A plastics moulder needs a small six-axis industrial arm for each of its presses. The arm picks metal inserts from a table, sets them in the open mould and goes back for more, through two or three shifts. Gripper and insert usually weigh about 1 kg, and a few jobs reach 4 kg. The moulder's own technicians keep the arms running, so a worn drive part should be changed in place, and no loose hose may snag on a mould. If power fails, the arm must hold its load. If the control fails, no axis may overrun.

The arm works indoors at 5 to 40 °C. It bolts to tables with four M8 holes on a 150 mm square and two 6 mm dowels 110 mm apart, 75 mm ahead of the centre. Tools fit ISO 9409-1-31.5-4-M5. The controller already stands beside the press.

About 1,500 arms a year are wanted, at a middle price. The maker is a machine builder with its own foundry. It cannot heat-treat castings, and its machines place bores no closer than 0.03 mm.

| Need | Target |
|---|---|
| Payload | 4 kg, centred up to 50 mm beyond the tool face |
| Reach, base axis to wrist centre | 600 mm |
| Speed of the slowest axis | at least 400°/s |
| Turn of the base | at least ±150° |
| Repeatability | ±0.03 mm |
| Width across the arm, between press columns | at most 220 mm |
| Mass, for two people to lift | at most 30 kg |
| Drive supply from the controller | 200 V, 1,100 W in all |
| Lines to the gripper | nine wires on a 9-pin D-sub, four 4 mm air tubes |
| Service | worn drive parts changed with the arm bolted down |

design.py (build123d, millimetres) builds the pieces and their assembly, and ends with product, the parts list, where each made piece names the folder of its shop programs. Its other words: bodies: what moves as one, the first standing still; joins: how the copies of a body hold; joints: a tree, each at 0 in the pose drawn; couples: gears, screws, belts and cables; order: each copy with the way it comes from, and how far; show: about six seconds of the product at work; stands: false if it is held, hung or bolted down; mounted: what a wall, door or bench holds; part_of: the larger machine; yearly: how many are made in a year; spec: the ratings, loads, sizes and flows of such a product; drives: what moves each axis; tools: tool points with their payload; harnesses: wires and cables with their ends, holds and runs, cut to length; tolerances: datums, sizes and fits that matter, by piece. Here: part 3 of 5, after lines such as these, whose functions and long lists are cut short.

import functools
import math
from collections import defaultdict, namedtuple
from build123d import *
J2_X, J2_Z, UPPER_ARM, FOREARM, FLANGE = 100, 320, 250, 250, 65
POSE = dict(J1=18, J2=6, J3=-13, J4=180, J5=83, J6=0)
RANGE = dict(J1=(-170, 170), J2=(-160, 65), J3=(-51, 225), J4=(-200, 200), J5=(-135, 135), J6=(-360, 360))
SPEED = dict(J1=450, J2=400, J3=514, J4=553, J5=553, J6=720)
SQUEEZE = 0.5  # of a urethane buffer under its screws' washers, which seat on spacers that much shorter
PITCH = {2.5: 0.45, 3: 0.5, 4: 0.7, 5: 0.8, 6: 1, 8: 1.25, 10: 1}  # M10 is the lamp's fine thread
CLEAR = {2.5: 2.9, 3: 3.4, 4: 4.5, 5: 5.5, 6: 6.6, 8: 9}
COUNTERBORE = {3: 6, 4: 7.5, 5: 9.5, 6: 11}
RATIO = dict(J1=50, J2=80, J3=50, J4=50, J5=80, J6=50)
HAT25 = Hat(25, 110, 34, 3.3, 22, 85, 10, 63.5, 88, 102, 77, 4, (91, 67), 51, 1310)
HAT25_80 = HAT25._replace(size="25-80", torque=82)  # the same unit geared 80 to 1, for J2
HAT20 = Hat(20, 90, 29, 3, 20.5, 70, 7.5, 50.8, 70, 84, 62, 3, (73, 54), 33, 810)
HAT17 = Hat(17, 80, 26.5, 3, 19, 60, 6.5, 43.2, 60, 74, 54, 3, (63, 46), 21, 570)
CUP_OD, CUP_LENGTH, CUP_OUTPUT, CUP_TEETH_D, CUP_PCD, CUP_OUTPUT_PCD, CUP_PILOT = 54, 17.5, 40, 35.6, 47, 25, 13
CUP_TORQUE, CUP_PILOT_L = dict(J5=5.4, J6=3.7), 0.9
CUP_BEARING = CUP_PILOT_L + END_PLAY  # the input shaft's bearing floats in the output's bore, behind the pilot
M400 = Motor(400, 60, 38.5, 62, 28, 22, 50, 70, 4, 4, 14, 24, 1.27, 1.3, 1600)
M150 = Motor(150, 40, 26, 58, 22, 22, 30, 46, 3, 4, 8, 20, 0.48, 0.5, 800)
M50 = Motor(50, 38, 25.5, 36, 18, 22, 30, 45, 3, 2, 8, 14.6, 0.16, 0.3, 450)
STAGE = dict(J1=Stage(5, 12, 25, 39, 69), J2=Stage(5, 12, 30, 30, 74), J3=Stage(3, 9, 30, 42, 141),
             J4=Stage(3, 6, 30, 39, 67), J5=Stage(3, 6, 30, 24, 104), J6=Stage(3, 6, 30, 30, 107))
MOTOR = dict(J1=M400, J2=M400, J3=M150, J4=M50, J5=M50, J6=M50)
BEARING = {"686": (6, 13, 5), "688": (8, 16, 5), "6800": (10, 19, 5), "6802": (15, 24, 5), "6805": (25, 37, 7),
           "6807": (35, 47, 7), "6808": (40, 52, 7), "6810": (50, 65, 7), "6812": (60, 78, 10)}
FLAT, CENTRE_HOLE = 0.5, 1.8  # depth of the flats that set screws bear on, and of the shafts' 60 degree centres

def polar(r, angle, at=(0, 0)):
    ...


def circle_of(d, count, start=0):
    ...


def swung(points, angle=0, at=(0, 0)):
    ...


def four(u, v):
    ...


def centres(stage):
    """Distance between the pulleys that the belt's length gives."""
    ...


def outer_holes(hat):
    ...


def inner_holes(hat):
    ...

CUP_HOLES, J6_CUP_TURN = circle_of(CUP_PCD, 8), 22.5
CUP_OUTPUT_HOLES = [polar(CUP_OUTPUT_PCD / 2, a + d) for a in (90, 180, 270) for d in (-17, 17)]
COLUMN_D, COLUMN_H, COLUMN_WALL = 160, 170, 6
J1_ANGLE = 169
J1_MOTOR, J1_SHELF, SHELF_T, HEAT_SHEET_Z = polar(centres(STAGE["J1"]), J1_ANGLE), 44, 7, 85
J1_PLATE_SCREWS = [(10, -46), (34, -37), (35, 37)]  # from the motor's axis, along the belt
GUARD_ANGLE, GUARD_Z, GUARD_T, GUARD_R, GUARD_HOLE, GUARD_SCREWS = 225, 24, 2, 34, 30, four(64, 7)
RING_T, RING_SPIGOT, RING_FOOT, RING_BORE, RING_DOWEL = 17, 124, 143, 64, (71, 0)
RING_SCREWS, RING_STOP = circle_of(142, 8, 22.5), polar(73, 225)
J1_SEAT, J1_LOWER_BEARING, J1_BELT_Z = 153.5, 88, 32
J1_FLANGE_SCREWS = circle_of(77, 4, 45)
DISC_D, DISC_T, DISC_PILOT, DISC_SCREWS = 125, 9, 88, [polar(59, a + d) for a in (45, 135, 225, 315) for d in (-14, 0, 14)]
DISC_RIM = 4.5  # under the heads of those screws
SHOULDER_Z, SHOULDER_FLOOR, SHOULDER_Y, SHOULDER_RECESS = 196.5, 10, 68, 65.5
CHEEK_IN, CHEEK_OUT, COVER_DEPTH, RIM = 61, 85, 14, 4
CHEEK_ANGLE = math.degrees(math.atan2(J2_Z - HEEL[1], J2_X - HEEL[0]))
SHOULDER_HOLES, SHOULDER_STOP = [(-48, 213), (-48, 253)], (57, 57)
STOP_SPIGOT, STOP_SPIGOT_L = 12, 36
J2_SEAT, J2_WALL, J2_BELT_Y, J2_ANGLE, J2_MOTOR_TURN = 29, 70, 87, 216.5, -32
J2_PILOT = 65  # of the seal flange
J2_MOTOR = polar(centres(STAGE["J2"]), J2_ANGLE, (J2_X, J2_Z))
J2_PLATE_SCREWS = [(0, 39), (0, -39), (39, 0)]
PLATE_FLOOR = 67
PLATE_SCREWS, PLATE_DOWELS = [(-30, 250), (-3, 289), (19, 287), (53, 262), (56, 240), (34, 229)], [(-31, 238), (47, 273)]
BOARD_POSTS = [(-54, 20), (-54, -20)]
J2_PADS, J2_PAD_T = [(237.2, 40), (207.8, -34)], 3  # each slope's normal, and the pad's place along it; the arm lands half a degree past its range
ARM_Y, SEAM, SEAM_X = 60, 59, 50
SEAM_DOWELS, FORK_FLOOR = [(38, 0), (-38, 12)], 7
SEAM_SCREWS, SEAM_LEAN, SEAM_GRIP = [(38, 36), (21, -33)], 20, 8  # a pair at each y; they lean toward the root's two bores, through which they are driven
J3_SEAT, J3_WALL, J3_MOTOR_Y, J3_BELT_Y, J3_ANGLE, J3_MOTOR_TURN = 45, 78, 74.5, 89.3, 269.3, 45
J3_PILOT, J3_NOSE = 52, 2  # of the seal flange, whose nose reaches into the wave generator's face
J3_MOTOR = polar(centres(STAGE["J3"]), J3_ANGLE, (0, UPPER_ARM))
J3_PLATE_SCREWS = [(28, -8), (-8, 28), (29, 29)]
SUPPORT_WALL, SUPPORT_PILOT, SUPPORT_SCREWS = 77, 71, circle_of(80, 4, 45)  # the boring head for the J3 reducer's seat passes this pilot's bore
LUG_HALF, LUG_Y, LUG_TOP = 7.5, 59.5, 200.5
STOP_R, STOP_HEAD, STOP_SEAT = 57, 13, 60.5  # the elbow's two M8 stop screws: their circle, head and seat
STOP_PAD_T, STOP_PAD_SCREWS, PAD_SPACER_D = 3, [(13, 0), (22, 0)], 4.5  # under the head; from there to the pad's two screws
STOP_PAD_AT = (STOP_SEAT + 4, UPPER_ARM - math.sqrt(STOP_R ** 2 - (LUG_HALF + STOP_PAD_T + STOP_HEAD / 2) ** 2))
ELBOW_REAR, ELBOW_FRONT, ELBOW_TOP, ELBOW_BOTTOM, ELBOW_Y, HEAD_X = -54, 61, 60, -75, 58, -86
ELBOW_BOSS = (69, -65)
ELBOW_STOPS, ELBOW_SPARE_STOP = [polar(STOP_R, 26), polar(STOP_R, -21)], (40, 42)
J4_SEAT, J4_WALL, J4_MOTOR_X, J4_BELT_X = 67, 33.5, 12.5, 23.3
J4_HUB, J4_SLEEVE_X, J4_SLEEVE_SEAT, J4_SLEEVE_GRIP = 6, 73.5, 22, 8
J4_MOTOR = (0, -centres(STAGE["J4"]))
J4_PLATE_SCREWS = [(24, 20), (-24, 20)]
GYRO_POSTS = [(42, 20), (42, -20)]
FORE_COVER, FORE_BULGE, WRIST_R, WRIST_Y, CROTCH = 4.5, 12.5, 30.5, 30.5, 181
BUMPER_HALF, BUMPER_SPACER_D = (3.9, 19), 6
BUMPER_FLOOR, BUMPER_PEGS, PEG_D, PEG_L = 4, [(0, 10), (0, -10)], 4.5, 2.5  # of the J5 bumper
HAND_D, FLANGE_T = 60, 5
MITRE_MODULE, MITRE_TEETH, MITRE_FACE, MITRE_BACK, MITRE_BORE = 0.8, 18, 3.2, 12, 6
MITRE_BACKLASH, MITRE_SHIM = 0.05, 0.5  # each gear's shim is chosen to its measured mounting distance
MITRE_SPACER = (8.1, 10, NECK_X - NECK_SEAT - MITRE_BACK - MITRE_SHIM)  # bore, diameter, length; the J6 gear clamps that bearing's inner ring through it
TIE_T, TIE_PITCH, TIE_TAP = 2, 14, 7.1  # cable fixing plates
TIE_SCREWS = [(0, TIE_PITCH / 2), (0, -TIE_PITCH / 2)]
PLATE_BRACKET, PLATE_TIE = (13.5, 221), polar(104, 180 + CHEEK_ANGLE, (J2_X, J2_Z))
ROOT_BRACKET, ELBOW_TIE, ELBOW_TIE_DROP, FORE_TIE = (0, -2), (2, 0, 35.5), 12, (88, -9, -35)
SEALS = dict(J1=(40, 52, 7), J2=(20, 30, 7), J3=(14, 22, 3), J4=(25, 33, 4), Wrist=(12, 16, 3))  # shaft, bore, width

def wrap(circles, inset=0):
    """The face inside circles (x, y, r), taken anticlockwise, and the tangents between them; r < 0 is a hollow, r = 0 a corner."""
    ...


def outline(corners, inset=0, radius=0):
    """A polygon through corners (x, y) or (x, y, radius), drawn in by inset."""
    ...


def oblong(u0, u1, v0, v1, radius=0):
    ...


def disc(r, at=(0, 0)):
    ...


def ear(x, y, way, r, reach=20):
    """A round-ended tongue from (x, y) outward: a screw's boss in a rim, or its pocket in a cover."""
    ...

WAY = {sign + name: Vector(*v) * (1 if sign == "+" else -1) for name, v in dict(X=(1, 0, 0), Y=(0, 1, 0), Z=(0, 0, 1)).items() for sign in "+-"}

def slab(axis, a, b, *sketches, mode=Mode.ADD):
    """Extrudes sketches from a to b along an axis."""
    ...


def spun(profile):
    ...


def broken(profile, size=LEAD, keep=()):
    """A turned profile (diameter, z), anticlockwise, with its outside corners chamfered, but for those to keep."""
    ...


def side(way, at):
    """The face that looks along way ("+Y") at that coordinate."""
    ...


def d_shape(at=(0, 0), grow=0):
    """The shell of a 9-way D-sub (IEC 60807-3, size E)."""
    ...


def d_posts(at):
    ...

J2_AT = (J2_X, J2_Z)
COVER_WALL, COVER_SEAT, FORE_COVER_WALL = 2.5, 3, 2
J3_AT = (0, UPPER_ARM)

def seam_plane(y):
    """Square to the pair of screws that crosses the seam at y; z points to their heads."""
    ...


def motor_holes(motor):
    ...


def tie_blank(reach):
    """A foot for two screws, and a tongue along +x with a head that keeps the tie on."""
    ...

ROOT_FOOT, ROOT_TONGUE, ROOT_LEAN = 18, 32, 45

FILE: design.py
def make_root_cable_bracket():
    """Its tongue leans toward the fork's cheek, so that the harness leaves the J2 axis in one wide bend."""
    heel, tongue = (ROOT_FOOT, 0), Pos(ROOT_FOOT, 0, 0) * Rot(0, -ROOT_LEAN, 0) * Pos(0, 0, -1)
    crook = (ROOT_FOOT - TIE_T * math.tan(math.radians(ROOT_LEAN / 2)), TIE_T, TIE_T)
    with BuildPart() as bracket:
        slab("Y", -12, 12, outline([(-4.5, 0), (*heel, 2 * TIE_T), *swung([(ROOT_TONGUE, 0), (ROOT_TONGUE, TIE_T)], ROOT_LEAN, heel), crook, (-4.5, TIE_T)]))
        slab("Z", -1, 10, oblong(-6, ROOT_FOOT + 5, -13, 13) - tie_blank(60), *[disc(CLEAR[4] / 2, p) for p in TIE_SCREWS], mode=Mode.SUBTRACT)
        extrude((tongue * (oblong(4, 40, -13, 13) - Pos(ROOT_TONGUE - 60, 0) * tie_blank(60))).faces(), amount=4, both=True, mode=Mode.SUBTRACT)
    return bracket.part


# ================================================================== bought parts
CAP_HEAD = {3: (5.5, 2.5), 4: (7, 3), 5: (8.5, 4), 6: (10, 5), 8: (13, 6)}  # diameter, key
BUTTON_HEAD = {3: (5.7, 1.65, 2), 4: (7.6, 2.2, 2.5)}  # diameter, height, key
WASHER = {3: (7, 0.5), 4: (9, 0.8)}  # captive on a cap screw: diameter, thickness


def hexagon(across, at=(0, 0)):
    return outline(swung(circle_of(across / math.cos(math.pi / 6), 6), at=at))


def ring(bore_d, od, z0, z1):
    return [(bore_d, z0), (od, z0), (od, z1), (bore_d, z1)]


def round_part(profile, key=0, key_depth=0, nuts=()):
    """A revolved part, with a hexagon socket in its top, or hexagons (across flats, bore, from, to) round it."""
    top = max(z for _, z in profile)
    with BuildPart() as part:
        add(spun(profile))
        if key:
            slab("Z", top - key_depth, top, hexagon(key), mode=Mode.SUBTRACT)
        for across, hole, a, b in nuts:
            slab("Z", a, b, hexagon(across) - disc(hole / 2))
    return part.part


def shank(d, length):
    return [(0, -length), (0.77 * d, -length), (d, 0.12 * d - length), (d, 0)]


def make_cap_screw(d, length):
    head, key = CAP_HEAD[d]
    return round_part(shank(d, length) + [(head, 0), (head, 0.9 * d), (0.9 * head, d), (0, d)], key, 0.55 * d)


def make_washer_screw(d, length):
    (head, key), (washer, t) = CAP_HEAD[d], WASHER[d]
    return round_part(shank(d, length - t) + [(washer, 0), (washer, t), (head, t), (head, t + 0.9 * d), (0.9 * head, t + d), (0, t + d)], key, 0.55 * d)


def make_button_screw(d, length):
    head, high, key = BUTTON_HEAD[d]
    return round_part(shank(d, length) + [(head, 0), (head, 0.15 * high), (0.9 * head, 0.4 * high), (0.5 * head, high), (0, high)], key, 0.6 * high)


def make_set_screw(d, length):
    return round_part(shank(d, length) + [(0, 0)], d / 2, 0.4 * length)


def make_dowel(d, length):
    return round_part(broken(ring(0, d, 0, length), 0.1 * d))


def make_foot_washer():
    return round_part(ring(8.4, 17, 0, 2))


def make_mitre_shim():
    return round_part(ring(MITRE_BORE + 0.1, 12, 0, MITRE_SHIM))


def make_mitre_spacer():
    bore_d, od, length = MITRE_SPACER
    return round_part(ring(bore_d, od, 0, length))

def make_pad_spacer():
    return round_part(ring(3.2, PAD_SPACER_D, 0, STOP_PAD_T - SQUEEZE))


def make_bumper_spacer():
    return round_part(ring(4.3, BUMPER_SPACER_D, 0, BUMPER_FLOOR - SQUEEZE))


def make_o_ring(bore_d, cord):
    with BuildPart() as seal:
        Torus((bore_d + cord) / 2, cord / 2)
    return seal.part


def make_shaft_seal(d, od, width):
    k = min((od - d) / 10, 1)  # slim seals have thinner rims and lips
    return round_part([(d, 0.6 * width), (d + 1.5 * k, 0.4), (d + 0.7 * (od - d), 0.4), (d + 0.7 * (od - d), 0), (od, 0), (od, width), (od - 2.4 * k, width),
                       (od - 2.4 * k, 1.4), (d + 3.5 * k, 1.4), (d + 3 * k, 0.9 * width), (d, 0.8 * width)])


def make_inner_ring(name):
    d, od, width = BEARING[name]
    return round_part(broken(ring(d, d + 0.32 * (od - d), 0, width), 0.25))


def make_outer_ring(name):
    d, od, width = BEARING[name]
    inner, shield = d + 0.32 * (od - d) + 0.1, od - 0.3 * (od - d)
    return round_part([(inner, 0.3), (shield, 0.3), (shield, 0), (od - 0.6, 0), (od, 0.3), (od, width - 0.3), (od - 0.6, width), (shield, width), (shield, width - 0.3), (inner, width - 0.3)])


def race(hat, play):
    d, z = hat.spline_od + 3 + play, (hat.flange + hat.length - hat.spline) / 2
    return [(d, z - 2.5), (d + 5, z), (d, z + 2.5)]


def groove(bore_d, cord, z, way):
    add(spun(ring(bore_d, bore_d + 2.6 * cord, z, z + way * 0.78 * cord)), mode=Mode.SUBTRACT)


def pierce(points, d, a, b):
    slab("Z", a, b, *[disc(d / 2, p) for p in points], mode=Mode.SUBTRACT)


def make_hat_flexspline(hat):
    cup = hat.teeth_d
    with BuildPart() as flexspline:
        add(spun([(hat.mouth, 0), (hat.od, 0), (hat.od, hat.flange), (cup, hat.flange), (cup, hat.length - 0.5), (cup - 1.2, hat.length - 0.5),
                  (cup - 1.2, hat.flange - 0.6), (hat.mouth, hat.flange - 0.6)]))
        groove(hat.seals[0], 1.5, 0, 1)
        pierce(outer_holes(hat), CLEAR[hat.screw], 0, hat.flange)
    return flexspline.part


def make_hat_outer_ring(hat, tapped=False):
    vee = race(hat, 0.1)
    with BuildPart() as outer:
        add(spun([(vee[0][0], hat.flange), (hat.od, hat.flange), (hat.od, hat.ring), (vee[0][0], hat.ring), *reversed(vee)]))
        pierce(outer_holes(hat), hat.screw if tapped else CLEAR[hat.screw], 0, hat.ring)
    return outer.part


def make_hat_inner_ring(hat):
    vee, low, high = race(hat, 0), hat.flange + 1, hat.length - hat.spline
    with BuildPart() as inner:
        add(spun([(hat.teeth_d + 2, low), (vee[0][0], low), *vee, (vee[0][0], high), (hat.teeth_d + 2, high)]))
        pierce(inner_holes(hat), hat.screw, high - 3 * hat.screw, high)
    return inner.part


def make_hat_circular_spline(hat):
    with BuildPart() as spline:
        add(spun(ring(hat.teeth_d + 0.2, hat.spline_od, hat.length - hat.spline, hat.length)))
        groove(hat.seals[1], 1, hat.length, -1)
        pierce(inner_holes(hat), CLEAR[hat.screw], 0, hat.length)
    return spline.part


# Wave generators: teeth's diameter, bore, hub's start, cam's start and end, set screw (0: a flat in the bore).
WAVE = dict(J1=(HAT25.teeth_d, 38, 16, 24, 33.5, 5), J2=(HAT25.teeth_d, 20, 16, 24, 33.5, 5), J3=(HAT20.teeth_d, 11, 14, 21.5, 28.5, 0),
            J4=(HAT17.teeth_d, 27, 13, 20, 26, 3), cup=(CUP_TEETH_D, 8, 11.5, 13, 17, 0))
HUB_SCREW = {5: 6, 3: 4, 0: 4}  # length of a hub's set screw, which is the hub's wall


def cross_holes(d, z, r):
    for axis in "XY":
        slab(axis, 0, r, disc(d / 2, (0, z)), mode=Mode.SUBTRACT)


def make_wave_generator(name):
    teeth_d, d, start, cam, end, screw = WAVE[name]
    hub, od = d + 2 * HUB_SCREW[screw], teeth_d - 1.4
    with BuildPart() as wave:
        add(spun([(0, start), (hub, start), (hub, cam), (od, cam), (od, end), (0.93 * od, end), (0.93 * od, end - 1), (0.8 * od, end - 1), (0.8 * od, end), (0, end)]))
        slab("Z", start, end, disc(d / 2) if screw else disc(d / 2) & oblong(-d, d / 2 - FLAT, -d, d), mode=Mode.SUBTRACT)
        if screw:
            cross_holes(screw, (start + cam) / 2, hub)
        if name == "J3":
            pierce([(0, 0)], SEALS["J3"][1] + 7, end - J3_NOSE, end)
    return wave.part


CUP_SEAL = (38, 1)


def make_cup_housing():
    d = CUP_OUTPUT + 0.1
    with BuildPart() as housing:
        add(spun([(d, 1), (CUP_OD, 1), (CUP_OD, CUP_LENGTH), (CUP_TEETH_D + 0.2, CUP_LENGTH), (CUP_TEETH_D + 0.2, 10), (d, 10), (d, 7), (d + 3, 5.5), (d, 4)]))
        groove(*CUP_SEAL, CUP_LENGTH, -1)
        pierce(CUP_HOLES, 3, CUP_LENGTH - 8, CUP_LENGTH)
    return housing.part


def make_cup_output():
    d, cup = CUP_OUTPUT, CUP_TEETH_D
    with BuildPart() as output:
        add(spun([(CUP_PILOT, 0), (d, 0), (d, 4), (d + 3, 5.5), (d, 7), (d, 9), (cup, 9), (cup, 17), (cup - 1.2, 17), (cup - 1.2, 9), (CUP_PILOT, 9)]))
        pierce(CUP_OUTPUT_HOLES, 3, 0, 7)
    return output.part


def rotor_d(motor):
    return 0.55 * motor.square


def make_motor_stator(motor):
    """z = 0 is the flange's face, and the shaft points to +z."""
    half, relief = motor.square / 2, COUNTERBORE[motor.screw] / 2 + 0.3
    with BuildPart() as stator:
        slab("Z", -motor.stator, 0, outline(four(half, half)) & disc(motor.corner))
        slab("Z", 0, 2.5, disc(motor.pilot / 2))
        slab("Z", -motor.stator, -motor.screw - 2, *[ear(*polar(motor.pcd / 2, a), a, relief) for a in (45, 135, 225, 315)], mode=Mode.SUBTRACT)
        pierce(motor_holes(motor), CLEAR[motor.screw], -10, 0)
        pierce([(0, 0)], motor.shaft + 0.1, -10, 3)
        pierce([(0, 0)], rotor_d(motor) + 1, -motor.stator, -8)
    return stator.part


def make_motor_rotor(motor):
    d, back, tail = rotor_d(motor), 0.1 - motor.stator, -motor.stator - motor.brake - 3
    with BuildPart() as rotor:
        add(spun([(0, tail), (8, tail), (8, back), (d, back), (d, -8.1), (motor.shaft, -8.1), (motor.shaft, motor.stub - 0.4), (motor.shaft - 0.8, motor.stub), (0, motor.stub)]))
        slab("Z", 5, motor.stub, oblong(motor.shaft / 2 - FLAT, 10, -10, 10), mode=Mode.SUBTRACT)
    return rotor.part


def make_motor_brake(motor):
    return round_part(ring(8.1, motor.square - 2, -motor.stator - motor.brake, -motor.stator))


def motor_sockets(motor):
    """Mouths of the power and encoder sockets, which look along +x."""
    return [(motor.square / 2 - 1.5, 0, -motor.stator - motor.brake - z) for z in (6, 16)]


def make_motor_encoder(motor):
    top, r = -motor.stator - motor.brake, 0.43 * motor.square
    with BuildPart() as encoder:
        slab("Z", top - motor.encoder, top, disc(r) & oblong(-r - 1, motor.square / 2 - 8, -r - 1, r + 1))
        pierce([(0, 0)], 9, top - 4, top)
        for (x, _, z), (wide, high, deep) in zip(motor_sockets(motor), ((5.1, 3.6, 6.2), (8.1, 2.4, 4.7))):
            slab("X", x - 8, x, Pos(0, z) * outline(four(wide, high), -0.9))
            slab("X", x - deep, x, Pos(0, z) * outline(four(wide, high)), mode=Mode.SUBTRACT)
    return encoder.part


PULLEY_WIDTH = {12: 14.2, 9: 10.8, 6: 7.6}  # over the flanges, by belt width
PULLEY_SCREW = {5: (5, 10), 3: (3, 4)}  # by belt pitch
LAND, BACK, TOOTH = 0.12, 0.25, 0.38  # of a round-tooth belt, in pitches: land inside the pitch line, back outside it, tooth's height


def pitch_r(pitch, teeth):
    return pitch * teeth / math.tau


def make_pulley(pitch, width, teeth, d, flanged=False, hub=0):
    """The motor's pulley guides the belt between its flanges; the driven one is plain, so that the belt slides on from the side."""
    r, half = pitch_r(pitch, teeth) - LAND * pitch, width / 2 + (0.2 if flanged else 0.5)
    with BuildPart() as pulley:
        with BuildSketch():
            Circle(r)
            with PolarLocations(r - 0.08 * pitch, teeth):
                Circle(0.35 * pitch, mode=Mode.SUBTRACT)
        extrude(amount=half, both=True)
        for way in (1, -1) * flanged:
            slab("Z", way * half, way * PULLEY_WIDTH[width] / 2, disc(r + 0.5 * pitch))
        if hub:
            slab("Z", -half, -half - hub, disc(r - 0.5 * pitch))
        Hole(d / 2)
        cross_holes(PULLEY_SCREW[pitch][0], pulley_screw_z(width, hub), r + 1)
    return pulley.part


def pulley_screw_z(width, hub):
    return -(width + 1 + hub) / 2 if hub else 0


def make_belt(stage):
    """The driven pulley turns about the origin, the motor's about x = -centres."""
    p, c = stage.pitch, centres(stage)
    driver, driven = pitch_r(p, stage.driver), pitch_r(p, stage.driven)
    leaves = math.acos((driver - driven) / c)
    run = c * math.sin(leaves)

    def point(s, h):  # s along the pitch line from +x, h outside it
        s = math.remainder(s, stage.teeth * p)
        along = min(max(abs(s) - driven * leaves, 0), run)
        angle = min(abs(s) / driven, leaves) + max(abs(s) - driven * leaves - run, 0) / driver
        r = driven + (driver - driven) * along / run + h
        return r * math.cos(angle) - c * along / run, math.copysign(r * math.sin(angle), s)

    teeth = [[point((k + u) * p, -(LAND + h) * p) for u, h in ((-0.31, 0), (0, TOOTH), (0.31, 0))] for k in range(stage.teeth)]
    inside = Wire([e for a, b in zip(teeth, teeth[1:] + teeth[:1]) for e in (Edge.make_three_point_arc(*a), Edge.make_line(a[2], b[0]))])
    with BuildPart() as belt:
        slab("Z", -stage.width / 2, stage.width / 2, Face(wrap([(0, 0, driven), (-c, 0, driver)], -BACK * p).outer_wire(), [inside]))
    return belt.part


def make_gland():
    return round_part([(14, -9), (25, -9), (25, 0), (29, 0), (29, 4), (26, 4), (26, 6), (29.5, 6), (29.5, 20), (26, 24), (20, 26), (14, 26)], nuts=[(30, 20, 1, 4), (30, 20, 6, 19)])


def make_gland_nut():
    return round_part(ring(25, 29, 0, 5), nuts=[(30, 27, 0, 5)])


def make_bulkhead_union():
    return round_part([(4, -10), (9, -10), (9, -8), (12, -8), (12, 0), (13.5, 0), (13.5, 13), (11, 16), (8, 16), (8, 18), (10, 18), (10, 19.5), (4, 19.5)], nuts=[(14, 10, 0, 6)])


def make_bulkhead_nut():
    return round_part(ring(12, 13.5, 0, 4), nuts=[(14, 13, 0, 4)])


def make_push_in_fitting():
    return round_part([(2.5, -3.2), (5, -3.2), (5, 0), (7.8, 0), (7.8, 8), (6, 8), (6, 9), (7.4, 9), (7.4, 10), (4, 10), (4, 2), (2.5, 2)])


ELBOW_DROP, ELBOW_REACH, ELBOW_H = 11.5, 8, 15


def make_hose_elbow():
    """The body of a banjo elbow: it points where it is held while its hollow screw is driven."""
    with BuildPart() as elbow:
        slab("Z", 0, ELBOW_H, disc(3.5))
        slab("X", 0, ELBOW_REACH, disc(3.2, (0, ELBOW_DROP)))
        slab("X", 0, ELBOW_REACH, disc(2, (0, ELBOW_DROP)), mode=Mode.SUBTRACT)
        pierce([(0, 0)], 5.1, 0, ELBOW_H)
    return elbow.part


def make_hose_elbow_screw():
    low, high, top = ELBOW_DROP - 2, ELBOW_DROP + 2, ELBOW_H + 2.5
    with BuildPart() as screw:
        add(spun([(0, -3.2), (5, -3.2), (5, low), (3.8, low), (3.8, high), (5, high), (5, ELBOW_H), (7, ELBOW_H), (7, top), (0, top)]))
        pierce([(0, 0)], 2.5, -4, ELBOW_DROP + 1)
        slab("X", -3, 3, disc(0.9, (0, ELBOW_DROP)), mode=Mode.SUBTRACT)
        slab("Z", top - 2, top, hexagon(3), mode=Mode.SUBTRACT)
    return screw.part


def make_d_socket():
    with BuildPart() as socket:
        slab("Z", 0, 1, outline(four(15.4, 6.25), radius=1))
        slab("Z", -4, 7, d_shape())
        pierce(d_posts((0, 0)), 3.1, 0, 1)
        pierce([(1.385 * k, 1.42 * (-1) ** k) for k in range(-4, 5)], 1.1, 2, 7)
    return socket.part


def make_standoff(length, stud, across=5.5):
    return round_part([(0, -stud), (3, -stud), (3, 0), (4.4, 0), (4.4, length), (3, length), (3, max(length - 7, 0.8)), (0, max(length - 7, 0.8))], nuts=[(across, 4, 0, length)])


def make_d_plug():
    """The hooded plug with its two thumb screws; z = 0 lies on the socket's posts."""
    with BuildPart() as plug:
        slab("Y", -8, 8, outline([(-16, 0), (16, 0), (16, 9), (9, 14), (9, 24), (-9, 24), (-9, 14), (-16, 9)], radius=1.5))
        slab("Z", -4, 0, d_shape(grow=0.5))
        slab("Z", -4, 1.2, d_shape(grow=0.05), mode=Mode.SUBTRACT)
        slab("Z", -3, 0, *[disc(1.5, p) for p in d_posts((0, 0))])
        slab("Z", 5, 38, *[disc(2.2, p) for p in d_posts((0, 0))])
    return plug.part


def make_lamp_body():
    return round_part([(0, -14), (8, -14), (8, -8), (10, -8), (10, 0), (14, 0), (14, 5), (0, 5)])


def make_lamp_lens():
    with BuildPart() as lens:
        slab("Z", 5, 11, disc(5.75))
        fillet(lens.edges().sort_by(Axis.Z)[-1], 4.5)
    return lens.part


def make_key_hole_cap():
    return round_part([(0, 0), (8.3, 0), (8.3, -9), (9.4, -9), (10.7, -7), (9.9, -6.6), (9.9, 0), (24, 0), (23, 1.2), (14, 2), (0, 2)])


def make_tie_mount():
    with BuildPart() as mount:
        slab("Z", 0, 6.5, outline(four(7.5, 5), radius=1.5))
        slab("Y", -6, 6, oblong(-4.2, 4.2, 2, 7), mode=Mode.SUBTRACT)
        slab("X", -8, 8, oblong(-2.6, 2.6, 3.2, 5), mode=Mode.SUBTRACT)
        Hole(2.1)
    return mount.part


def make_p_clip():
    with BuildPart() as clip:
        slab("Y", -5, 5, oblong(0, 12, 0, 2.4) + disc(4.5, (12, 4.6)) - disc(3.3, (12, 4.6)))
        slab("Z", 0, 2.4, disc(5))
        Hole(2.1)
    return clip.part


def make_heat_sheet():
    with BuildPart() as pad:
        slab("Z", 0, 2.5, outline(four(13, 17)))  # squeezed to 2
    return pad.part


def make_battery():
    """An AA lithium cell in its board holder, lying along y."""
    with BuildPart() as battery:
        slab("Z", 0, 11, outline(four(8.4, 28.5), radius=1))
        slab("Y", -25, 25, disc(7.25, (0, 9)))
    return battery.part


# ================================================================== boards
BOARD_T, BOARD_HOLES = 1.6, [(0, 20), (0, -20)]
BATTERY_BOARD, GYRO_BOARD, BATTERY_X = (-13, 24, -35, 35), (-10, 10, -24.5, 24.5), 14.5


def board(sizes, rivets=()):
    with BuildPart() as bare:
        slab("Z", 0, BOARD_T, oblong(*sizes))
        slab("Z", 0, BOARD_T, *[disc(1.6, p) for p in BOARD_HOLES], *[disc(1.3, p) for p in rivets], mode=Mode.SUBTRACT)
    return bare.part


def make_battery_board():
    return board(BATTERY_BOARD, swung([(-6, -23.25), (6, 23.25)], at=(BATTERY_X, 0)))


def make_gyro_board():
    return board(GYRO_BOARD)


# ================================================================== parts list
PAINT, WHITE = "#d4d6d8 paint", "#d4d6d8 plastic"
PIECES = {name: {"folder": name.lower().replace(" ", "_"), "material": material, "finish": finish} for names, material, finish in [
    (["Base", "Shoulder", "Shoulder plate", "Arm root", "Arm fork", "Elbow", "Forearm", "User plate"], "aluminium A356", PAINT),
    (["Shoulder cover left", "Shoulder cover right", "Arm cover", "Forearm cover", "Top cover", "Head cover"], "ABS", WHITE),
    (["J1 ring", "J1 disc"], "steel C45", "nickel"),
    (["J6 housing", "Tool flange", "J4 cable sleeve"], "stainless steel 303", "stainless steel"),
    (["Stop collar"], "alloy steel 42CrMo4", "nickel"),
    (["J1 seal flange", "J2 seal flange", "J3 seal flange", "J3 support", "Wrist body", "J5 gear housing", "J5 bearing housing", "Wrist seal housing"], "aluminium 6061-T6", "aluminium"),
    (["J1 shaft", "J2 shaft", "J3 shaft", "J4 shaft", "J5 shaft", "J6 shaft", "Cross shaft"], "alloy steel 42CrMo4", "steel"),
    (["J1 cable sleeve"], "acetal (POM)", "white plastic"),
    (["J1 sleeve bush"], "PA6", "white plastic"),
    (["J1 motor plate", "J2 motor plate", "J3 motor plate", "J4 motor plate", "Wrist motor plate", "Cable plate", "Long cable plate", "Elbow cable plate", "Cable bracket",
      "Root cable bracket", "J1 pulley guard"], "mild steel S235", "zinc steel"),
    (["Base bottom cover", "Connector plate", "Gland plate", "Blanking plate", "Bearing retainer"], "steel DC01", "zinc steel"),
    (["Elbow bottom cover"], "steel DC01", "#b4b7ba paint"),
    (["J2 stop pad"], "rubber NBR", "black rubber"),
    (["Stop pad", "J5 bumper"], "TPU", "black rubber"),
    (["Battery board", "Gyro board"], "FR4", "green plastic")] for name in names}


def buy(piece, name, material, finish, grams, threads=(), **more):
    PIECES[piece] = {"bought": name, "material": material, "finish": finish, "grams": round(grams, 1), **({"threads": list(threads)} if threads else {}), **more}
    return piece


def standard(piece, name, finish="steel"):
    PIECES[piece] = {"bought": name, "finish": finish}
    return piece


def threads(points, d, z0, z1, male=False, pitch=None):
    return [{"male": male, "d": d, "pitch": pitch or PITCH[d], "from": [*p, z0], "to": [*p, z1]} for p in points]


def cross_threads(d, z, r0, r1):
    return [{"male": False, "d": d, "pitch": PITCH[d], "from": [*polar(r1, a), z], "to": [*polar(r0, a), z]} for a in (0, 90)]


MIDDLE = [(0, 0)]
buy("Foot washer", "hardened plain washer 8.4 x 17 x 2", "steel", "blackened steel", 2.7)
buy("Bumper spacer", f"spacer sleeve 4.3 x {BUMPER_SPACER_D} x {BUMPER_FLOOR - SQUEEZE}", "steel", "zinc steel", 0.4)
buy("Pad spacer", f"spacer sleeve 3.2 x {PAD_SPACER_D} x {STOP_PAD_T - SQUEEZE}", "steel", "zinc steel", 0.2)
buy("Mitre gear", f"straight mitre gear, module {MITRE_MODULE}, {MITRE_TEETH} teeth, cut, hardened and lapped in pairs, bore {MITRE_BORE} with a flat", "alloy steel", "steel", 4)
buy("Mitre shim", f"shim ring DIN 988, {MITRE_BORE} x 12 x {MITRE_SHIM}, chosen from 0.1 to 1", "steel", "steel", 0.3)
buy("Mitre spacer", "bearing spacer sleeve {} x {} x {}, faces ground".format(*MITRE_SPACER), "steel", "steel", 1.4)
buy("Earth screw", "socket cap screw M4x8 with captive toothed lock washer", "steel", "zinc steel", 1.8, threads(MIDDLE, 4, 0, WASHER[4][1] - 8, True))
buy("Heat sheet", "heat-conducting pad 26 x 34 x 2.5, self-adhesive", "silicone", "dark grey plastic", 4)
buy("Cable gland", "cable gland M25 x 1.5, cable 9 to 17 mm, nylon", "PA6", "black plastic", 19, threads(MIDDLE, 25, 0, -9, True, 1.5))
buy("Gland nut", "locknut M25 x 1.5, nylon", "PA6", "black plastic", 2.8, threads(MIDDLE, 25, 0, 5, pitch=1.5))
buy("Bulkhead union", "push-in bulkhead union M12 x 1 for 4 mm tube", "brass", "nickel", 16, threads(MIDDLE, 12, 0, -8, True, 1))
buy("Bulkhead nut", "panel nut M12 x 1", "brass", "nickel", 2, threads(MIDDLE, 12, 0, 4, pitch=1))
buy("Push-in fitting", "miniature push-in fitting M5 for 4 mm tube", "brass", "nickel", 3, threads(MIDDLE, 5, 0, -3.2, True))
buy("Hose elbow", "miniature swivel banjo elbow M5 for 4 mm tube, with hollow socket screw and captive gaskets", "brass", "nickel", 2.5)
buy("Hose elbow screw", PIECES["Hose elbow"]["bought"], "brass", "nickel", 2.5, threads(MIDDLE, 5, 0, -3.2, True))
buy("User socket", "D-sub socket, 9-way, solder cups", "steel", "nickel", 6)
buy("Socket post", "D-sub jack post M3", "brass", "nickel", 0.8, threads(MIDDLE, 3, 0, -5, True) + threads(MIDDLE, 3, 5, 0.8))
buy("User plug", "D-sub plug, 9-way, with hood and thumb screws", "ABS", "#a9a49c plastic", 20, threads(d_posts((0, 0)), 3, 0, -3, True))
buy("Lamp body", "indicator lamp M10, LED, 24 V 0.4 W, amber", "brass", "black plastic", 9, threads(MIDDLE, 10, 0, -8, True))
buy("Lamp lens", PIECES["Lamp body"]["bought"], "PC", "#e8730c plastic", 0.6)
buy("Key hole cap", "push-in cap for a 10 mm hole", "LDPE", "white plastic", 1)
buy("Tie mount", "saddle tie mount for an M4 screw, natural", "PA6", "white plastic", 0.6)
buy("Black tie mount", "saddle tie mount for an M4 screw, black", "PA6", "black plastic", 0.6)
buy("P-clip", "nylon P-clip 6", "PA6", "white plastic", 0.8)
buy("Battery", "lithium primary cell ER14505, 3.6 V 2.4 Ah, in its board holder", "steel", "#5a3c8c plastic", 24)  # only the holder is soldered; the cell clips out
STANDOFFS = {"Short standoff": 6, "Long standoff": 20}
for piece, length in STANDOFFS.items():
    buy(piece, f"male-female hexagon standoff M3 x {length} + 5, brass", "brass", "brass", 0.22 * length,
        threads(MIDDLE, 3, 0, -5, True) + threads(MIDDLE, 3, length, max(length - 7, 0.8)))

HAT = dict(J1=HAT25, J2=HAT25_80, J3=HAT20, J4=HAT17)
OUTER_RING = {joint: "bearing outer ring" for joint in HAT} | {"J1": "tapped outer ring"}  # J1's is ordered with its holes tapped
for joint, hat in HAT.items():
    name, size, top = f"strain wave reducer, hat unit {hat.size}, {RATIO[joint]} to 1, {hat.torque} N m, with crossed roller bearing", f"Reducer {hat.size}", hat.length - hat.spline
    _, d, start, cam, _, screw = WAVE[joint]
    buy(f"{size} flexspline", name, "alloy steel", "steel", 0.1 * hat.grams)
    buy(f"{size} {OUTER_RING[joint]}", name, "bearing steel", "steel", 0.32 * hat.grams, threads(outer_holes(hat), hat.screw, hat.flange, hat.ring) if joint == "J1" else ())
    buy(f"{size} bearing inner ring", name, "bearing steel", "steel", 0.3 * hat.grams, threads(inner_holes(hat), hat.screw, top, top - 3 * hat.screw))
    buy(f"{size} circular spline", name, "ductile iron", "grey steel", 0.14 * hat.grams)
    buy(f"{joint} wave generator", name, "bearing steel", "steel", 0.14 * hat.grams, cross_threads(screw, (start + cam) / 2, d / 2, d / 2 + HUB_SCREW[screw]) if screw else ())
CUP = dict(J5="Reducer 14-80", J6="Reducer 14")
for joint, size in CUP.items():
    name = f"strain wave reducer, flat cup unit 14, {RATIO[joint]} to 1, {CUP_TORQUE[joint]} N m, with crossed roller bearing"
    buy(f"{size} housing", name, "bearing steel", "grey steel", 145, threads(CUP_HOLES, 3, CUP_LENGTH, CUP_LENGTH - 8))
    buy(f"{size} flexspline and output", name, "alloy steel", "steel", 85, threads(CUP_OUTPUT_HOLES, 3, 0, 7))
    buy(f"{size} wave generator", name, "bearing steel", "steel", 28)
for motor in (M400, M150, M50):
    name = f"AC servo motor {motor.watts} W, 200 V, {motor.torque} N m, 6000 rpm, with 24 V spring-applied brake {motor.holds} N m and 17-bit absolute encoder"
    for part, material, finish, share in (("stator", "steel", "black paint", 0.55), ("rotor", "steel", "steel", 0.2), ("brake", "steel", "grey steel", 0.2), ("encoder", "PBT-GF30", "black plastic", 0.05)):
        buy(f"Motor {motor.watts} W {part}", name, material, finish, share * motor.grams)

# ================================================================== links in their pose
LINK = {"base": Location(), "shoulder": Rot(0, 0, POSE["J1"])}
LINK["upper arm"] = LINK["shoulder"] * Pos(J2_X, 0, J2_Z) * Rot(0, -POSE["J2"], 0)
LINK["elbow"] = LINK["upper arm"] * Pos(0, 0, UPPER_ARM) * Rot(0, -POSE["J3"], 0)
LINK["forearm"] = LINK["elbow"] * Rot(POSE["J4"], 0, 0)
LINK["wrist"] = LINK["forearm"] * Pos(FOREARM, 0, 0) * Rot(0, -POSE["J5"], 0)
LINK["flange"] = LINK["wrist"] * Rot(POSE["J6"], 0, 0)
OVER = Rot(180, 0, 0)
PLACES, BODIES, JOINS, JOINTS, COUPLES, DRIVES, MOTORS = defaultdict(list), {link: [] for link in LINK}, [], [], [], [], {}


def on(link, way, at, point=(0, 0), turned=0):
    """A place on a link's face: z along way, x turned within the face."""
    face = side(way, at).plane
    x_dir = face.x_dir * polar(1, turned)[0] + face.y_dir * polar(1, turned)[1]
    return LINK[link] * Plane(face.from_local_coords(tuple(point[:2])), x_dir, WAY[way]).location


def all_on(link, way, at, points):
    return [on(link, way, at, p) for p in points]


def pattern(place, points, z):
    return [place * Pos(p[0], p[1], z) for p in points]


def point(place, *local):
    return [round(v, 3) for v in (place * Pos(*(local or (0, 0, 0)))).position]


def along(place, *local):
    return [round(v, 5) for v in (place * Pos(*(local or (0, 0, 1)))).position - place.position]


def fit(piece, body, place=None, **joins):
    """Gives a copy its place and body; joins: press=, glue= or solder= the copy that holds it."""
    PLACES[piece].append(LINK[body] if place is None else place)
    copy = f"{piece}-{len(PLACES[piece])}"
    BODIES.setdefault(body, []).append(copy)
    JOINS.extend([copy, other, how] for how, other in joins.items())
    return copy


def put(copies, place=None, *moves):
    """A step of assembly: the way out is a travel along the place's z, or several moves in its axes."""
    step = {"put": [copies] if isinstance(copies, str) else list(copies)}
    if moves and isinstance(moves[0], tuple):
        step["path"] = [along(place, *m) for m in moves]
    elif moves:
        step.update({"from": along(place, 0, 0, math.copysign(1, moves[0])), "travel": abs(moves[0])})
    return [step]


def group(name, steps, place, *moves):
    return [{"group": name, "steps": steps}] + put("@" + name, place, *moves)


def parts(piece, body, places, *moves, **joins):
    return put([fit(piece, body, p, **joins) for p in places], places[0], *moves)


def cap_screws(d, length, body, places, *moves):
    return parts(standard(f"Cap screw M{d}x{length}", f"ISO4762 M{d}x{length}"), body, places, *(moves or [length + 8]))


def button_screws(d, length, body, places):
    return parts(standard(f"Button screw M{d}x{length}", f"ISO7380 M{d}x{length}"), body, places, length + 3)


def washer_screws(d, length, body, places, travel=0):
    piece = buy(f"Washer screw M{d}x{length}", f"socket cap screw M{d}x{length} with captive washer", "steel", "steel", 0.019 * d ** 3 + 0.005 * d ** 2 * length,
                threads(MIDDLE, d, 0, WASHER[d][1] - length, True))
    return parts(piece, body, places, travel or length + 3)


def dowels(d, length, body, places, into):
    return parts(standard(f"Dowel {d}x{length}", f"ISO2338 {d}x{length}"), body, places, length + 8, press=into)


def set_screws(d, length, body, place, r, travel):
    """Two in a hub: one on the shaft's flat, one a quarter turn on."""
    piece = standard(f"Set screw M{d}x{length}, thread lock", f"ISO4026 M{d}x{length}", "blackened steel")
    return [step for angle, seat in ((0, r - FLAT), (90, r)) for step in parts(piece, body, [place * Rot(0, 0, angle) * Pos(seat + length, 0, 0) * Rot(0, 90, 0)], travel)]


def o_ring(bore_d, cord, body, place):
    return fit(standard(f"O-ring {bore_d}x{cord}", f"ORING {bore_d}x{cord}", "black rubber"), body, place)


def bearing(name, place, housing_body, housing, shaft_body, journal, far_side=False):
    """far_side: it faces a reducer's crossed roller across the joint. It has more play, since its seat grips it hard (the casting is warmed to take it), and slides on a journal on which removable retaining compound sets it in line.
    With no housing named, the outer ring floats in its seat."""
    d, od, width = BEARING[name]
    for part, share in (("outer", 0.6), ("inner", 0.4)):
        buy(f"Bearing {name} {part} ring", f"thin section ball bearing {name}-2RS, {d} x {od} x {width}, greased and sealed" + ", C4 play" * far_side,
            "bearing steel", "steel", share * 0.0042 * (od ** 2 - d ** 2) * width)
    return [fit(f"Bearing {name} outer ring", housing_body, place, **({"press": housing} if housing else {})),
            fit(f"Bearing {name} inner ring", shaft_body, place, **{"glue" if far_side else "press": journal})]


def shaft_seal(name, body, place, housing=None):
    d, od, width = SEALS[name]
    piece = buy(f"{name} shaft seal", f"rotary shaft seal {d} x {od} x {width}, nbr", "rubber", "black rubber", 0.035 * od * width)
    return fit(piece, body, place, press=housing or f"{name} seal flange-1")


def hinge(name, parent, child, place, **more):
    JOINTS.append({"name": name, "type": "hinge", "on": parent, "moves": child, "at": point(place), "axis": along(place), **more})


def pulley(stage, teeth, d, body, place, *moves, flanged=False, hub=0):
    screw, length = PULLEY_SCREW[stage.pitch]
    r, z = pitch_r(stage.pitch, teeth), pulley_screw_z(stage.width, hub)
    piece = buy(f"{'Pulley' if flanged else 'Plain pulley'} {stage.pitch}M{stage.width} {teeth}T bore {d}",
                f"timing pulley HTD {stage.pitch}M, {teeth} teeth, for a {stage.width} mm belt, {'two' if flanged else 'no'} flanges, {'with' if hub else 'no'} hub, bored {d} H7", "aluminium 6061", "aluminium",
                0.0082 * (r * r - d * d / 4) * (PULLEY_WIDTH[stage.width] + hub), cross_threads(screw, z, d / 2, r - 0.65 * stage.pitch))
    copy = fit(piece, body, place)
    return copy, put(copy, place, *(moves or [25])) + set_screws(screw, length, body, place * Pos(0, 0, z), d / 2, round(r - d / 2 + 3))


def belt_drive(joint, link, shaft_body, wheel, d, plate, t, motor_place, sockets_turn=0, wheel_moves=(), hub=0):
    """A motor on its plate, two pulleys and the belt. wheel: the driven pulley's place, with the motor toward its -x.
    Gives the steps that build the motor unit, that fit the driven pulley, and that fit the belt.
    The belt is hooked over the loose motor's pulley and slid onto the plain one; then the plate is pulled and screwed down."""
    stage, motor, body = STAGE[joint], MOTOR[joint], f"{joint} rotor"
    small = wheel * Pos(-centres(stage), 0, 0) * Rot(0, 0, 180 + stage.teeth % 2 * 180 / stage.driver)
    stator, brake = (fit(f"Motor {motor.watts} W {part}", link, motor_place) for part in ("stator", "brake"))
    encoder = fit(f"Motor {motor.watts} W encoder", link, motor_place * Rot(0, 0, sockets_turn))
    rotor = fit(f"Motor {motor.watts} W rotor", body, small * Pos(0, 0, -(small.position - motor_place.position).length))
    driver, driver_steps = pulley(stage, stage.driver, motor.shaft, body, small, flanged=True)
    driven, driven_steps = pulley(stage, stage.driven, d, shaft_body, wheel, *wheel_moves, hub=hub)
    belt = fit(buy(f"{joint} belt", f"timing belt HTD {stage.pitch}M, {stage.width} wide, endless, {stage.pitch * stage.teeth} long, {stage.teeth} teeth",
                   "rubber", "black rubber", 0.00075 * stage.pitch ** 2 * stage.teeth * stage.width, flexible=True), link, wheel)
    hinge(body, link, body, small)
    COUPLES.append({"follows": body, "drive": shaft_body, "between": [driver, driven], "belt": belt})
    ratio = (RATIO[joint] + (joint == "J1")) * stage.driven / stage.driver
    DRIVES.append({"joint": joint, "by": [stator, rotor], "rated": min(round(EFFICIENCY * motor.torque * ratio, 1), HAT[joint].torque if joint in HAT else CUP_TORQUE[joint]),
                   "peak": min(round(3 * EFFICIENCY * motor.torque * ratio), REDUCER_PEAK[joint]), "speed": SPEED[joint], "brake": True})
    MOTORS[joint] = encoder, motor_place * Rot(0, 0, sockets_turn)
    heads = [p * OVER for p in pattern(motor_place, motor_holes(motor), -motor.screw - 2)]
    unit = put([stator, rotor, brake, encoder]) + put(plate, motor_place, 30) + cap_screws(motor.screw, motor.screw + 2 + t, link, heads) + driver_steps
    return unit, driven_steps, [{"put": [belt], "in_place": "wound"}]


def hat_reducer(joint, places, flange_body, spline_body):
    """The unit with its two O-rings, as steps on the bench; places: of its flange's side and of its circular spline's."""
    hat, size, place = HAT[joint], f"Reducer {HAT[joint].size}", places[0]
    unit = ([fit(f"{size} {part}", flange_body, places[0]) for part in ("flexspline", OUTER_RING[joint])]
            + [fit(f"{size} {part}", spline_body, places[1]) for part in ("bearing inner ring", "circular spline")])
    COUPLES.append({"follows": f"{joint} input", "drive": joint, "ratio": RATIO[joint] + (joint == "J1"),
                    "between": [f"{joint} wave generator-1", unit[3 if joint == "J1" else 0]], "unit": True})
    return (put(unit) + put(o_ring(hat.seals[0], 1.5, flange_body, place * Pos(0, 0, 0.6)), place, -10)
            + put(o_ring(hat.seals[1], 1, spline_body, place * Pos(0, 0, hat.length - 0.4)), place, 10))


def input_shaft(joint, link, place, travel, *moves):
    """The shaft with its wave generator, as steps on the bench; moves: the shaft's own way, if it goes into something there."""
    _, d, start, cam, _, screw = WAVE[joint]
    body = f"{joint} input"
    hinge(body, link, body, place)
    return (put(fit(f"{joint} shaft", body, place), place, *moves) + put(fit(f"{joint} wave generator", body, place), place, travel)
            + set_screws(screw, HUB_SCREW[screw], body, place * Pos(0, 0, (start + cam) / 2), d / 2, 25))


def cup_reducer(joint, place, shaft_place, fixed, moving, wave):
    housing, output = fit(f"{CUP[joint]} housing", fixed, place[0]), fit(f"{CUP[joint]} flexspline and output", moving, place[1])
    hinge(f"{joint} input", fixed, f"{joint} input", shaft_place)
    COUPLES.append({"follows": f"{joint} input", "drive": joint, "ratio": RATIO[joint], "between": [wave, output], "unit": True})
    return put([housing, output]) + put(o_ring(*CUP_SEAL, fixed, place[0] * Pos(0, 0, CUP_LENGTH - 0.4)), place[0], 8)


def cup_input(joint, place, moving, wave):
    """The wave generator and the bearing at the shaft's tip, pressed on at the bench."""
    return put(wave, place, -25) + put(bearing("686", place * Pos(0, 0, CUP_BEARING), moving, None, f"{joint} input", f"{joint} shaft-1"), place, -12)


def tie_plate(piece, link, place, *moves, hanging=False):
    heads = [p * OVER for p in pattern(place, TIE_SCREWS, 0)] if hanging else pattern(place, TIE_SCREWS, TIE_T)
    return parts(piece, link, [place], *(moves or [30])) + button_screws(4, 8, link, heads)


def covered(piece, link, place, screws, d=4, seat=COVER_SEAT):
    return parts(piece, link, [place], 30) + cap_screws(d, 10 if d == 4 else 6, link, pattern(place, screws, seat))


EFFICIENCY, REDUCER_PEAK = 0.7, dict(J1=127, J2=127, J3=73, J4=44, J5=16, J6=12)
for name, (parent, child), place in zip(POSE, zip(list(LINK), list(LINK)[1:]), (
        on("shoulder", "+Z", COLUMN_H), on("upper arm", "-Y", 0), on("elbow", "-Y", 0), on("forearm", "+X", ELBOW_FRONT), on("wrist", "-Y", 0), on("flange", "+X", FLANGE - 10))):
    hinge(name, parent, child, place, range=[end - POSE[name] for end in RANGE[name]])

# ------------------------------------------------------------------ J1: base and shoulder
J1_UNIT, RING_TOP = on("base", "+Z", J1_SEAT), COLUMN_H + RING_T
j1_shaft, j1_plate = on("base", "+Z", J1_SEAT, turned=J1_ANGLE - 180), on("base", "+Z", J1_SHELF - 4, J1_MOTOR, J1_ANGLE - 180)
j1_disc, j1_flange = on("shoulder", "+Z", J1_SEAT + HAT25.length), on("base", "+Z", RING_FOOT)
motor_unit, wheel, belt = belt_drive("J1", "base", "J1 input", j1_shaft * Pos(0, 0, J1_BELT_Z - J1_SEAT) * OVER, 34, fit("J1 motor plate", "base", j1_plate), 4,
                                     j1_plate * Pos(0, 0, 4) * OVER, 90, [45])
FLOOR_Z, SHORT, LONG = SHOULDER_Z + SHOULDER_FLOOR, *STANDOFFS.values()
battery_board = on("shoulder", "+Z", FLOOR_Z + SHORT, (BOARD_POSTS[0][0], 0))
gyro_boards = battery_board * Pos(0, 0, BOARD_T + LONG), on("elbow", "-X", ELBOW_REAR - SHORT, (GYRO_POSTS[0][0], 0))
ORDER = put(fit("Base", "base")) + dowels(5, 12, "base", [on("base", "+Z", COLUMN_H - 6, RING_DOWEL)], "Base-1") + put(fit("J1 ring", "base"), J1_UNIT, 40)
ORDER += cap_screws(6, 20, "base", all_on("base", "+Z", RING_TOP - 7, RING_SCREWS)) + parts(standard("Stop screw", "ISO4762 M8x10"), "base", [on("base", "+Z", RING_TOP, RING_STOP)], 20)
ORDER += group("shoulder", hat_reducer("J1", (J1_UNIT, on("shoulder", "+Z", J1_SEAT)), "base", "shoulder")
               + group("J1 output", put(fit("J1 disc", "shoulder", j1_disc))
                       + put(fit("J1 cable sleeve", "shoulder", j1_disc * Pos(0, 0, DISC_T), snap="J1 disc-1"), j1_disc, -20), j1_disc, 170)
               + cap_screws(4, 20, "shoulder", pattern(j1_disc, inner_holes(HAT25), 4), 30)
               + put(fit("Shoulder", "shoulder"), j1_disc, 10) + cap_screws(4, 14, "shoulder", all_on("shoulder", "-Z", SHOULDER_Z - DISC_RIM, DISC_SCREWS), 55)
               + parts("Stop collar", "shoulder", [on("shoulder", "-Z", SHOULDER_Z, SHOULDER_STOP)], STOP_SPIGOT_L + 10, glue="Shoulder-1"), j1_disc, 180)
ORDER += cap_screws(4, 30, "base", all_on("base", "-Z", RING_FOOT, outer_holes(HAT25)), 170)
# Both bearings are pressed onto the J1 shaft on the bench. It goes in as one cartridge with its seal flange, and the upper bearing slides into the disc.
upper_bearing = bearing("6807", j1_disc * Pos(0, 0, 0.5), "shoulder", None, "J1 input", "J1 shaft-1")
ORDER += group("J1 input", put(fit("J1 seal flange", "base", j1_flange))
               + put(bearing("6807", on("base", "+Z", J1_LOWER_BEARING), "base", "J1 seal flange-1", "J1 input", "J1 shaft-1"), J1_UNIT, 70)
               + put(shaft_seal("J1", "base", j1_flange * Pos(0, 0, -1)), J1_UNIT, 15) + put(o_ring(RING_BORE, 1.5, "base", j1_flange * Pos(0, 0, 0.6)), J1_UNIT, 10)
               + input_shaft("J1", "base", j1_shaft, 35, 130) + put(upper_bearing, J1_UNIT, 15), J1_UNIT, -200)

ORDER += cap_screws(4, 14, "base", all_on("base", "-Z", RING_FOOT - 9, J1_FLANGE_SCREWS), 150) + wheel
motor_unit += parts("Heat sheet", "base", [j1_plate * Pos(-4, M400.square / 2, HEAT_SHEET_Z - J1_SHELF) * Rot(-90, 0, 0)], 20, glue="Motor 400 W stator-1")
ORDER += group("J1 motor unit", motor_unit, LINK["base"], (-29, 0, 0), (-6, -8, 0), (-100, 0, 0)) + belt
ORDER += washer_screws(4, 12, "base", pattern(j1_plate, J1_PLATE_SCREWS[:1], 4 + SHELF_T), 128)
ORDER += washer_screws(4, 12, "base", [p * OVER for p in pattern(j1_plate, J1_PLATE_SCREWS[1:], 0)], 55)
j1_guard = on("base", "+Z", GUARD_Z - GUARD_T, turned=GUARD_ANGLE)
ORDER += group("J1 guard", put(fit("J1 pulley guard", "base", j1_guard)) + parts("J1 sleeve bush", "base", [j1_guard], -12, snap="J1 pulley guard-1"), j1_guard, -40)
ORDER += button_screws(4, 8, "base", [p * OVER for p in pattern(j1_guard, GUARD_SCREWS, 0)])
ORDER += parts("Short standoff", "shoulder", all_on("shoulder", "+Z", FLOOR_Z, BOARD_POSTS), 80)
ORDER += group("battery board", put(fit("Battery board", "shoulder", battery_board))
               + parts("Battery", "shoulder", [battery_board * Pos(BATTERY_X, 0, BOARD_T)], 10, solder="Battery board-1"), battery_board, (0, 0, 3), (18, 0, 0), (0, 0, 52), (-12, 0, 8), (0, 0, 40))
ORDER += parts("Long standoff", "shoulder", pattern(battery_board, BOARD_HOLES, BOARD_T), 70)
ORDER += parts("Gyro board", "shoulder", gyro_boards[:1], (0, 0, 3), (10, 0, 0), (0, 0, 70)) + button_screws(3, 6, "shoulder", pattern(gyro_boards[0], BOARD_HOLES, BOARD_T))
for normal, offset in J2_PADS:
    pad = on("shoulder", "-Y", 0, J2_AT, normal) * Pos(CHEEK_IN, -offset, 0) * Rot(0, -90, 0)
    ORDER += parts("J2 stop pad", "shoulder", [pad], 20, glue="Shoulder-1")

# ------------------------------------------------------------------ J2: upper arm
J2_UNIT, j2_flange = on("upper arm", "+Y", J2_SEAT), on("shoulder", "+Y", J2_WALL, J2_AT)
j2_shaft, j2_motor = on("shoulder", "+Y", J2_SEAT, J2_AT, J2_ANGLE - 180), on("shoulder", "+Y", J2_WALL, J2_MOTOR, J2_MOTOR_TURN)
ORDER += group("upper arm", put(fit("Arm root", "upper arm"))
               + dowels(5, 12, "upper arm", all_on("upper arm", "+Z", SEAM - 6, SEAM_DOWELS), "Arm root-1")
               + tie_plate("Root cable bracket", "upper arm", on("upper arm", "+Z", SEAM, ROOT_BRACKET, -90))
               + put(fit("Arm fork", "upper arm"), LINK["upper arm"], 30)
               + [step for x, y in SEAM_SCREWS for step in cap_screws(6, 20, "upper arm", pattern(LINK["upper arm"] * seam_plane(y).location, [(x, 0), (-x, 0)], SEAM_GRIP), 140)]
               + group("J2 reducer", hat_reducer("J2", (J2_UNIT, on("shoulder", "+Y", J2_SEAT, J2_AT)), "upper arm", "shoulder"), J2_UNIT, 70)
               + cap_screws(4, 30, "upper arm", pattern(J2_UNIT, outer_holes(HAT25), HAT25.ring), 45), J2_UNIT, -180)
# The shafts of J2 and J3 are cartridges like that of J1: the wave generator passes through the seal flange's bore in the casting.
ORDER += group("J2 input", put(fit("J2 seal flange", "shoulder", j2_flange))
               + put(bearing("6802", j2_flange * Pos(0, 0, 0.5), "shoulder", "J2 seal flange-1", "J2 input", "J2 shaft-1"), j2_flange, -20)
               + put(shaft_seal("J2", "shoulder", j2_flange * Pos(0, 0, 0.5) * OVER), j2_flange, -15)
               + put(o_ring(J2_PILOT, 1.5, "shoulder", j2_flange * Pos(0, 0, -0.6)), j2_flange, -12)
               + group("J2 wave", input_shaft("J2", "shoulder", j2_shaft, 55), j2_flange, -40)
               + put(bearing("6802", J2_UNIT * Pos(0, 0, -6), "upper arm", None, "J2 input", "J2 shaft-1"), j2_flange, -15), j2_flange, 70)
ORDER += cap_screws(4, 30, "shoulder", pattern(j2_flange, inner_holes(HAT25), 3), 45)
motor_unit, wheel, belt = belt_drive("J2", "shoulder", "J2 input", j2_shaft * Pos(0, 0, J2_BELT_Y - J2_SEAT), 14,
                                     fit("J2 motor plate", "shoulder", j2_motor * Pos(0, 0, 4) * OVER), 4, j2_motor, 180)
ORDER += wheel + group("J2 motor unit", motor_unit, j2_motor, 135) + belt + washer_screws(4, 12, "shoulder", pattern(j2_motor, J2_PLATE_SCREWS, 4))
ORDER += put(bearing("6812", on("upper arm", "+Y", -ARM_Y), "upper arm", "Arm root-1", "shoulder", "Shoulder plate-1", far_side=True), J2_UNIT, -40)
# The shoulder plate's dowel holes are reamed in one set-up with its journal, and the shoulder's in one with the reducer's seat.
ORDER += dowels(4, 10, "shoulder", all_on("shoulder", "-Y", 5 - CHEEK_IN, PLATE_DOWELS), "Shoulder-1")
ORDER += put(fit("Shoulder plate", "shoulder"), J2_UNIT, -45) + cap_screws(4, 12, "shoulder", all_on("shoulder", "-Y", -PLATE_FLOOR, PLATE_SCREWS), 32)
ORDER += tie_plate("Cable bracket", "shoulder", on("shoulder", "+Y", -PLATE_FLOOR - 1 - TIE_T, PLATE_BRACKET, 180), -45, hanging=True)
ORDER += tie_plate("Cable plate", "shoulder", on("shoulder", "-Y", -PLATE_FLOOR - 4, PLATE_TIE, CHEEK_ANGLE))

# ------------------------------------------------------------------ J3: elbow
J3_UNIT, j3_flange, j3_support = on("elbow", "+Y", J3_SEAT), on("upper arm", "+Y", J3_WALL, J3_AT), on("upper arm", "-Y", -SUPPORT_WALL, J3_AT)
j3_shaft, j3_motor = on("upper arm", "+Y", J3_SEAT, J3_AT, J3_ANGLE - 180), on("upper arm", "+Y", J3_MOTOR_Y, J3_MOTOR, J3_MOTOR_TURN)
hinge("J3 input", "upper arm", "J3 input", j3_shaft)
for k, (way, x) in enumerate((("+X", LUG_HALF), ("-X", -LUG_HALF)), 1):
    pad = on("upper arm", way, x, STOP_PAD_AT, -90)
    ORDER += parts("Stop pad", "upper arm", [pad], 50) + parts("Pad spacer", "upper arm", pattern(pad, STOP_PAD_SCREWS, 0), 50, press=f"Stop pad-{k}")
    ORDER += washer_screws(3, 10, "upper arm", pattern(pad, STOP_PAD_SCREWS, STOP_PAD_T - SQUEEZE))
ORDER += group("elbow", put(fit("Elbow", "elbow"))
               + put(bearing("6810", on("elbow", "+Y", ELBOW_BOSS[1]), "elbow", "Elbow-1", "upper arm", "J3 support-1", far_side=True), J3_UNIT, -15)
               + group("J3 reducer", hat_reducer("J3", (J3_UNIT, on("upper arm", "+Y", J3_SEAT, J3_AT)), "elbow", "upper arm"), J3_UNIT, 35)
               + cap_screws(3, 30, "elbow", pattern(J3_UNIT, outer_holes(HAT20), HAT20.ring))
               + parts(standard("J3 stop screw", "ISO4762 M8x16"), "elbow", all_on("elbow", "+Y", STOP_SEAT, ELBOW_STOPS), 25), LINK["upper arm"], (0, -4.6, 0), (0, 0, 140))
ORDER += group("J3 input", put(fit("J3 seal flange", "upper arm", j3_flange))
               + put(bearing("6800", j3_flange * Pos(0, 0, -0.5), "upper arm", "J3 seal flange-1", "J3 input", "J3 shaft-1"), j3_flange, -15)
               + put(shaft_seal("J3", "upper arm", j3_flange * Pos(0, 0, -0.5 - J3_NOSE) * OVER), j3_flange, -10)
               + put(o_ring(J3_PILOT, 1.5, "upper arm", j3_flange * Pos(0, 0, -0.6)), j3_flange, -10)
               + group("J3 wave", put(fit("J3 shaft", "J3 input", j3_shaft))
                       + put(fit("J3 wave generator", "J3 input", j3_shaft, press="J3 shaft-1"), j3_shaft, -40), j3_flange, -35)
               + put(bearing("6800", J3_UNIT * Pos(0, 0, -6), "elbow", None, "J3 input", "J3 shaft-1"), j3_flange, -15), j3_flange, 55)
ORDER += cap_screws(3, 20, "upper arm", pattern(j3_flange, inner_holes(HAT20), 2.5))
ORDER += parts("J3 support", "upper arm", [j3_support], 35) + button_screws(4, 8, "upper arm", pattern(j3_support, SUPPORT_SCREWS, 2.5))
motor_unit, wheel, belt = belt_drive("J3", "upper arm", "J3 input", j3_shaft * Pos(0, 0, J3_BELT_Y - J3_SEAT), 8,
                                     fit("J3 motor plate", "upper arm", j3_motor * Pos(0, 0, 3) * OVER), 3, j3_motor, 215)
ORDER += wheel + group("J3 motor unit", motor_unit, j3_motor, 120) + belt
ORDER += washer_screws(4, 10, "upper arm", all_on("upper arm", "+Y", J3_MOTOR_Y + 3, swung(J3_PLATE_SCREWS, J3_MOTOR_TURN, J3_MOTOR)))

# ------------------------------------------------------------------ J4: forearm
J4_UNIT, j4_shaft, j4_motor = on("forearm", "-X", J4_SEAT), on("elbow", "-X", J4_SEAT, turned=90), on("elbow", "+X", J4_MOTOR_X, J4_MOTOR)
ORDER += put(shaft_seal("J4", "elbow", on("elbow", "+X", J4_WALL - 5), "Elbow-1"), J4_UNIT, -45)
# Both bearings are pressed onto the J4 shaft on the bench; their outer rings slide into forearm and elbow, whose shoulders shut them in.
ORDER += group("forearm", put(fit("Forearm", "forearm"))
               + put(fit("J4 cable sleeve", "forearm", on("forearm", "+X", J4_SLEEVE_X), press="Forearm-1"), J4_UNIT, 25)
               + group("J4 reducer", hat_reducer("J4", (J4_UNIT, on("elbow", "-X", J4_SEAT)), "forearm", "elbow"), J4_UNIT, 70)
               + cap_screws(3, 25, "forearm", pattern(J4_UNIT, outer_holes(HAT17), HAT17.ring))
               + group("J4 input", input_shaft("J4", "elbow", j4_shaft, 40)
                       + put(bearing("6805", J4_UNIT * Pos(0, 0, 27.5), "elbow", None, "J4 input", "J4 shaft-1"), J4_UNIT, 40)
                       + put(bearing("6805", J4_UNIT * Pos(0, 0, -5), "forearm", None, "J4 input", "J4 shaft-1"), J4_UNIT, -15), J4_UNIT, 80)
               + tie_plate("Long cable plate", "forearm", on("forearm", "-Y", FORE_TIE[1], FORE_TIE[::2], 90), 45)
               + parts("J5 bumper", "forearm", [on("forearm", "+X", CROTCH)], 110) + parts("Bumper spacer", "forearm", [on("forearm", "+X", CROTCH)], 110, press="J5 bumper-1")
               + washer_screws(4, 10, "forearm", [on("forearm", "+X", CROTCH + BUMPER_FLOOR - SQUEEZE)]), J4_UNIT, -65)
ORDER += washer_screws(3, 20, "elbow", all_on("elbow", "-X", J4_WALL, inner_holes(HAT17)), 95)
# The J4 pulley's hub brings its set screws in front of the J3 support's bore, through which each is driven in turn.
motor_unit, wheel, belt = belt_drive("J4", "elbow", "J4 input", j4_shaft * Pos(0, 0, J4_SEAT - J4_BELT_X) * OVER, 24, fit("J4 motor plate", "elbow", j4_motor), 3, j4_motor, 90, [-90], J4_HUB)
ORDER += wheel + group("J4 motor unit", motor_unit, j4_motor, -95) + belt
ORDER += washer_screws(4, 10, "elbow", all_on("elbow", "-X", J4_MOTOR_X, swung(J4_PLATE_SCREWS, at=J4_MOTOR)))
ORDER += tie_plate("Elbow cable plate", "elbow", on("elbow", "-X", ELBOW_TIE[0], ELBOW_TIE[1:], -90), 65)

# ------------------------------------------------------------------ J5 and J6: the wrist is built on the bench
J6_SEAT = FLANGE - FLANGE_T - 1
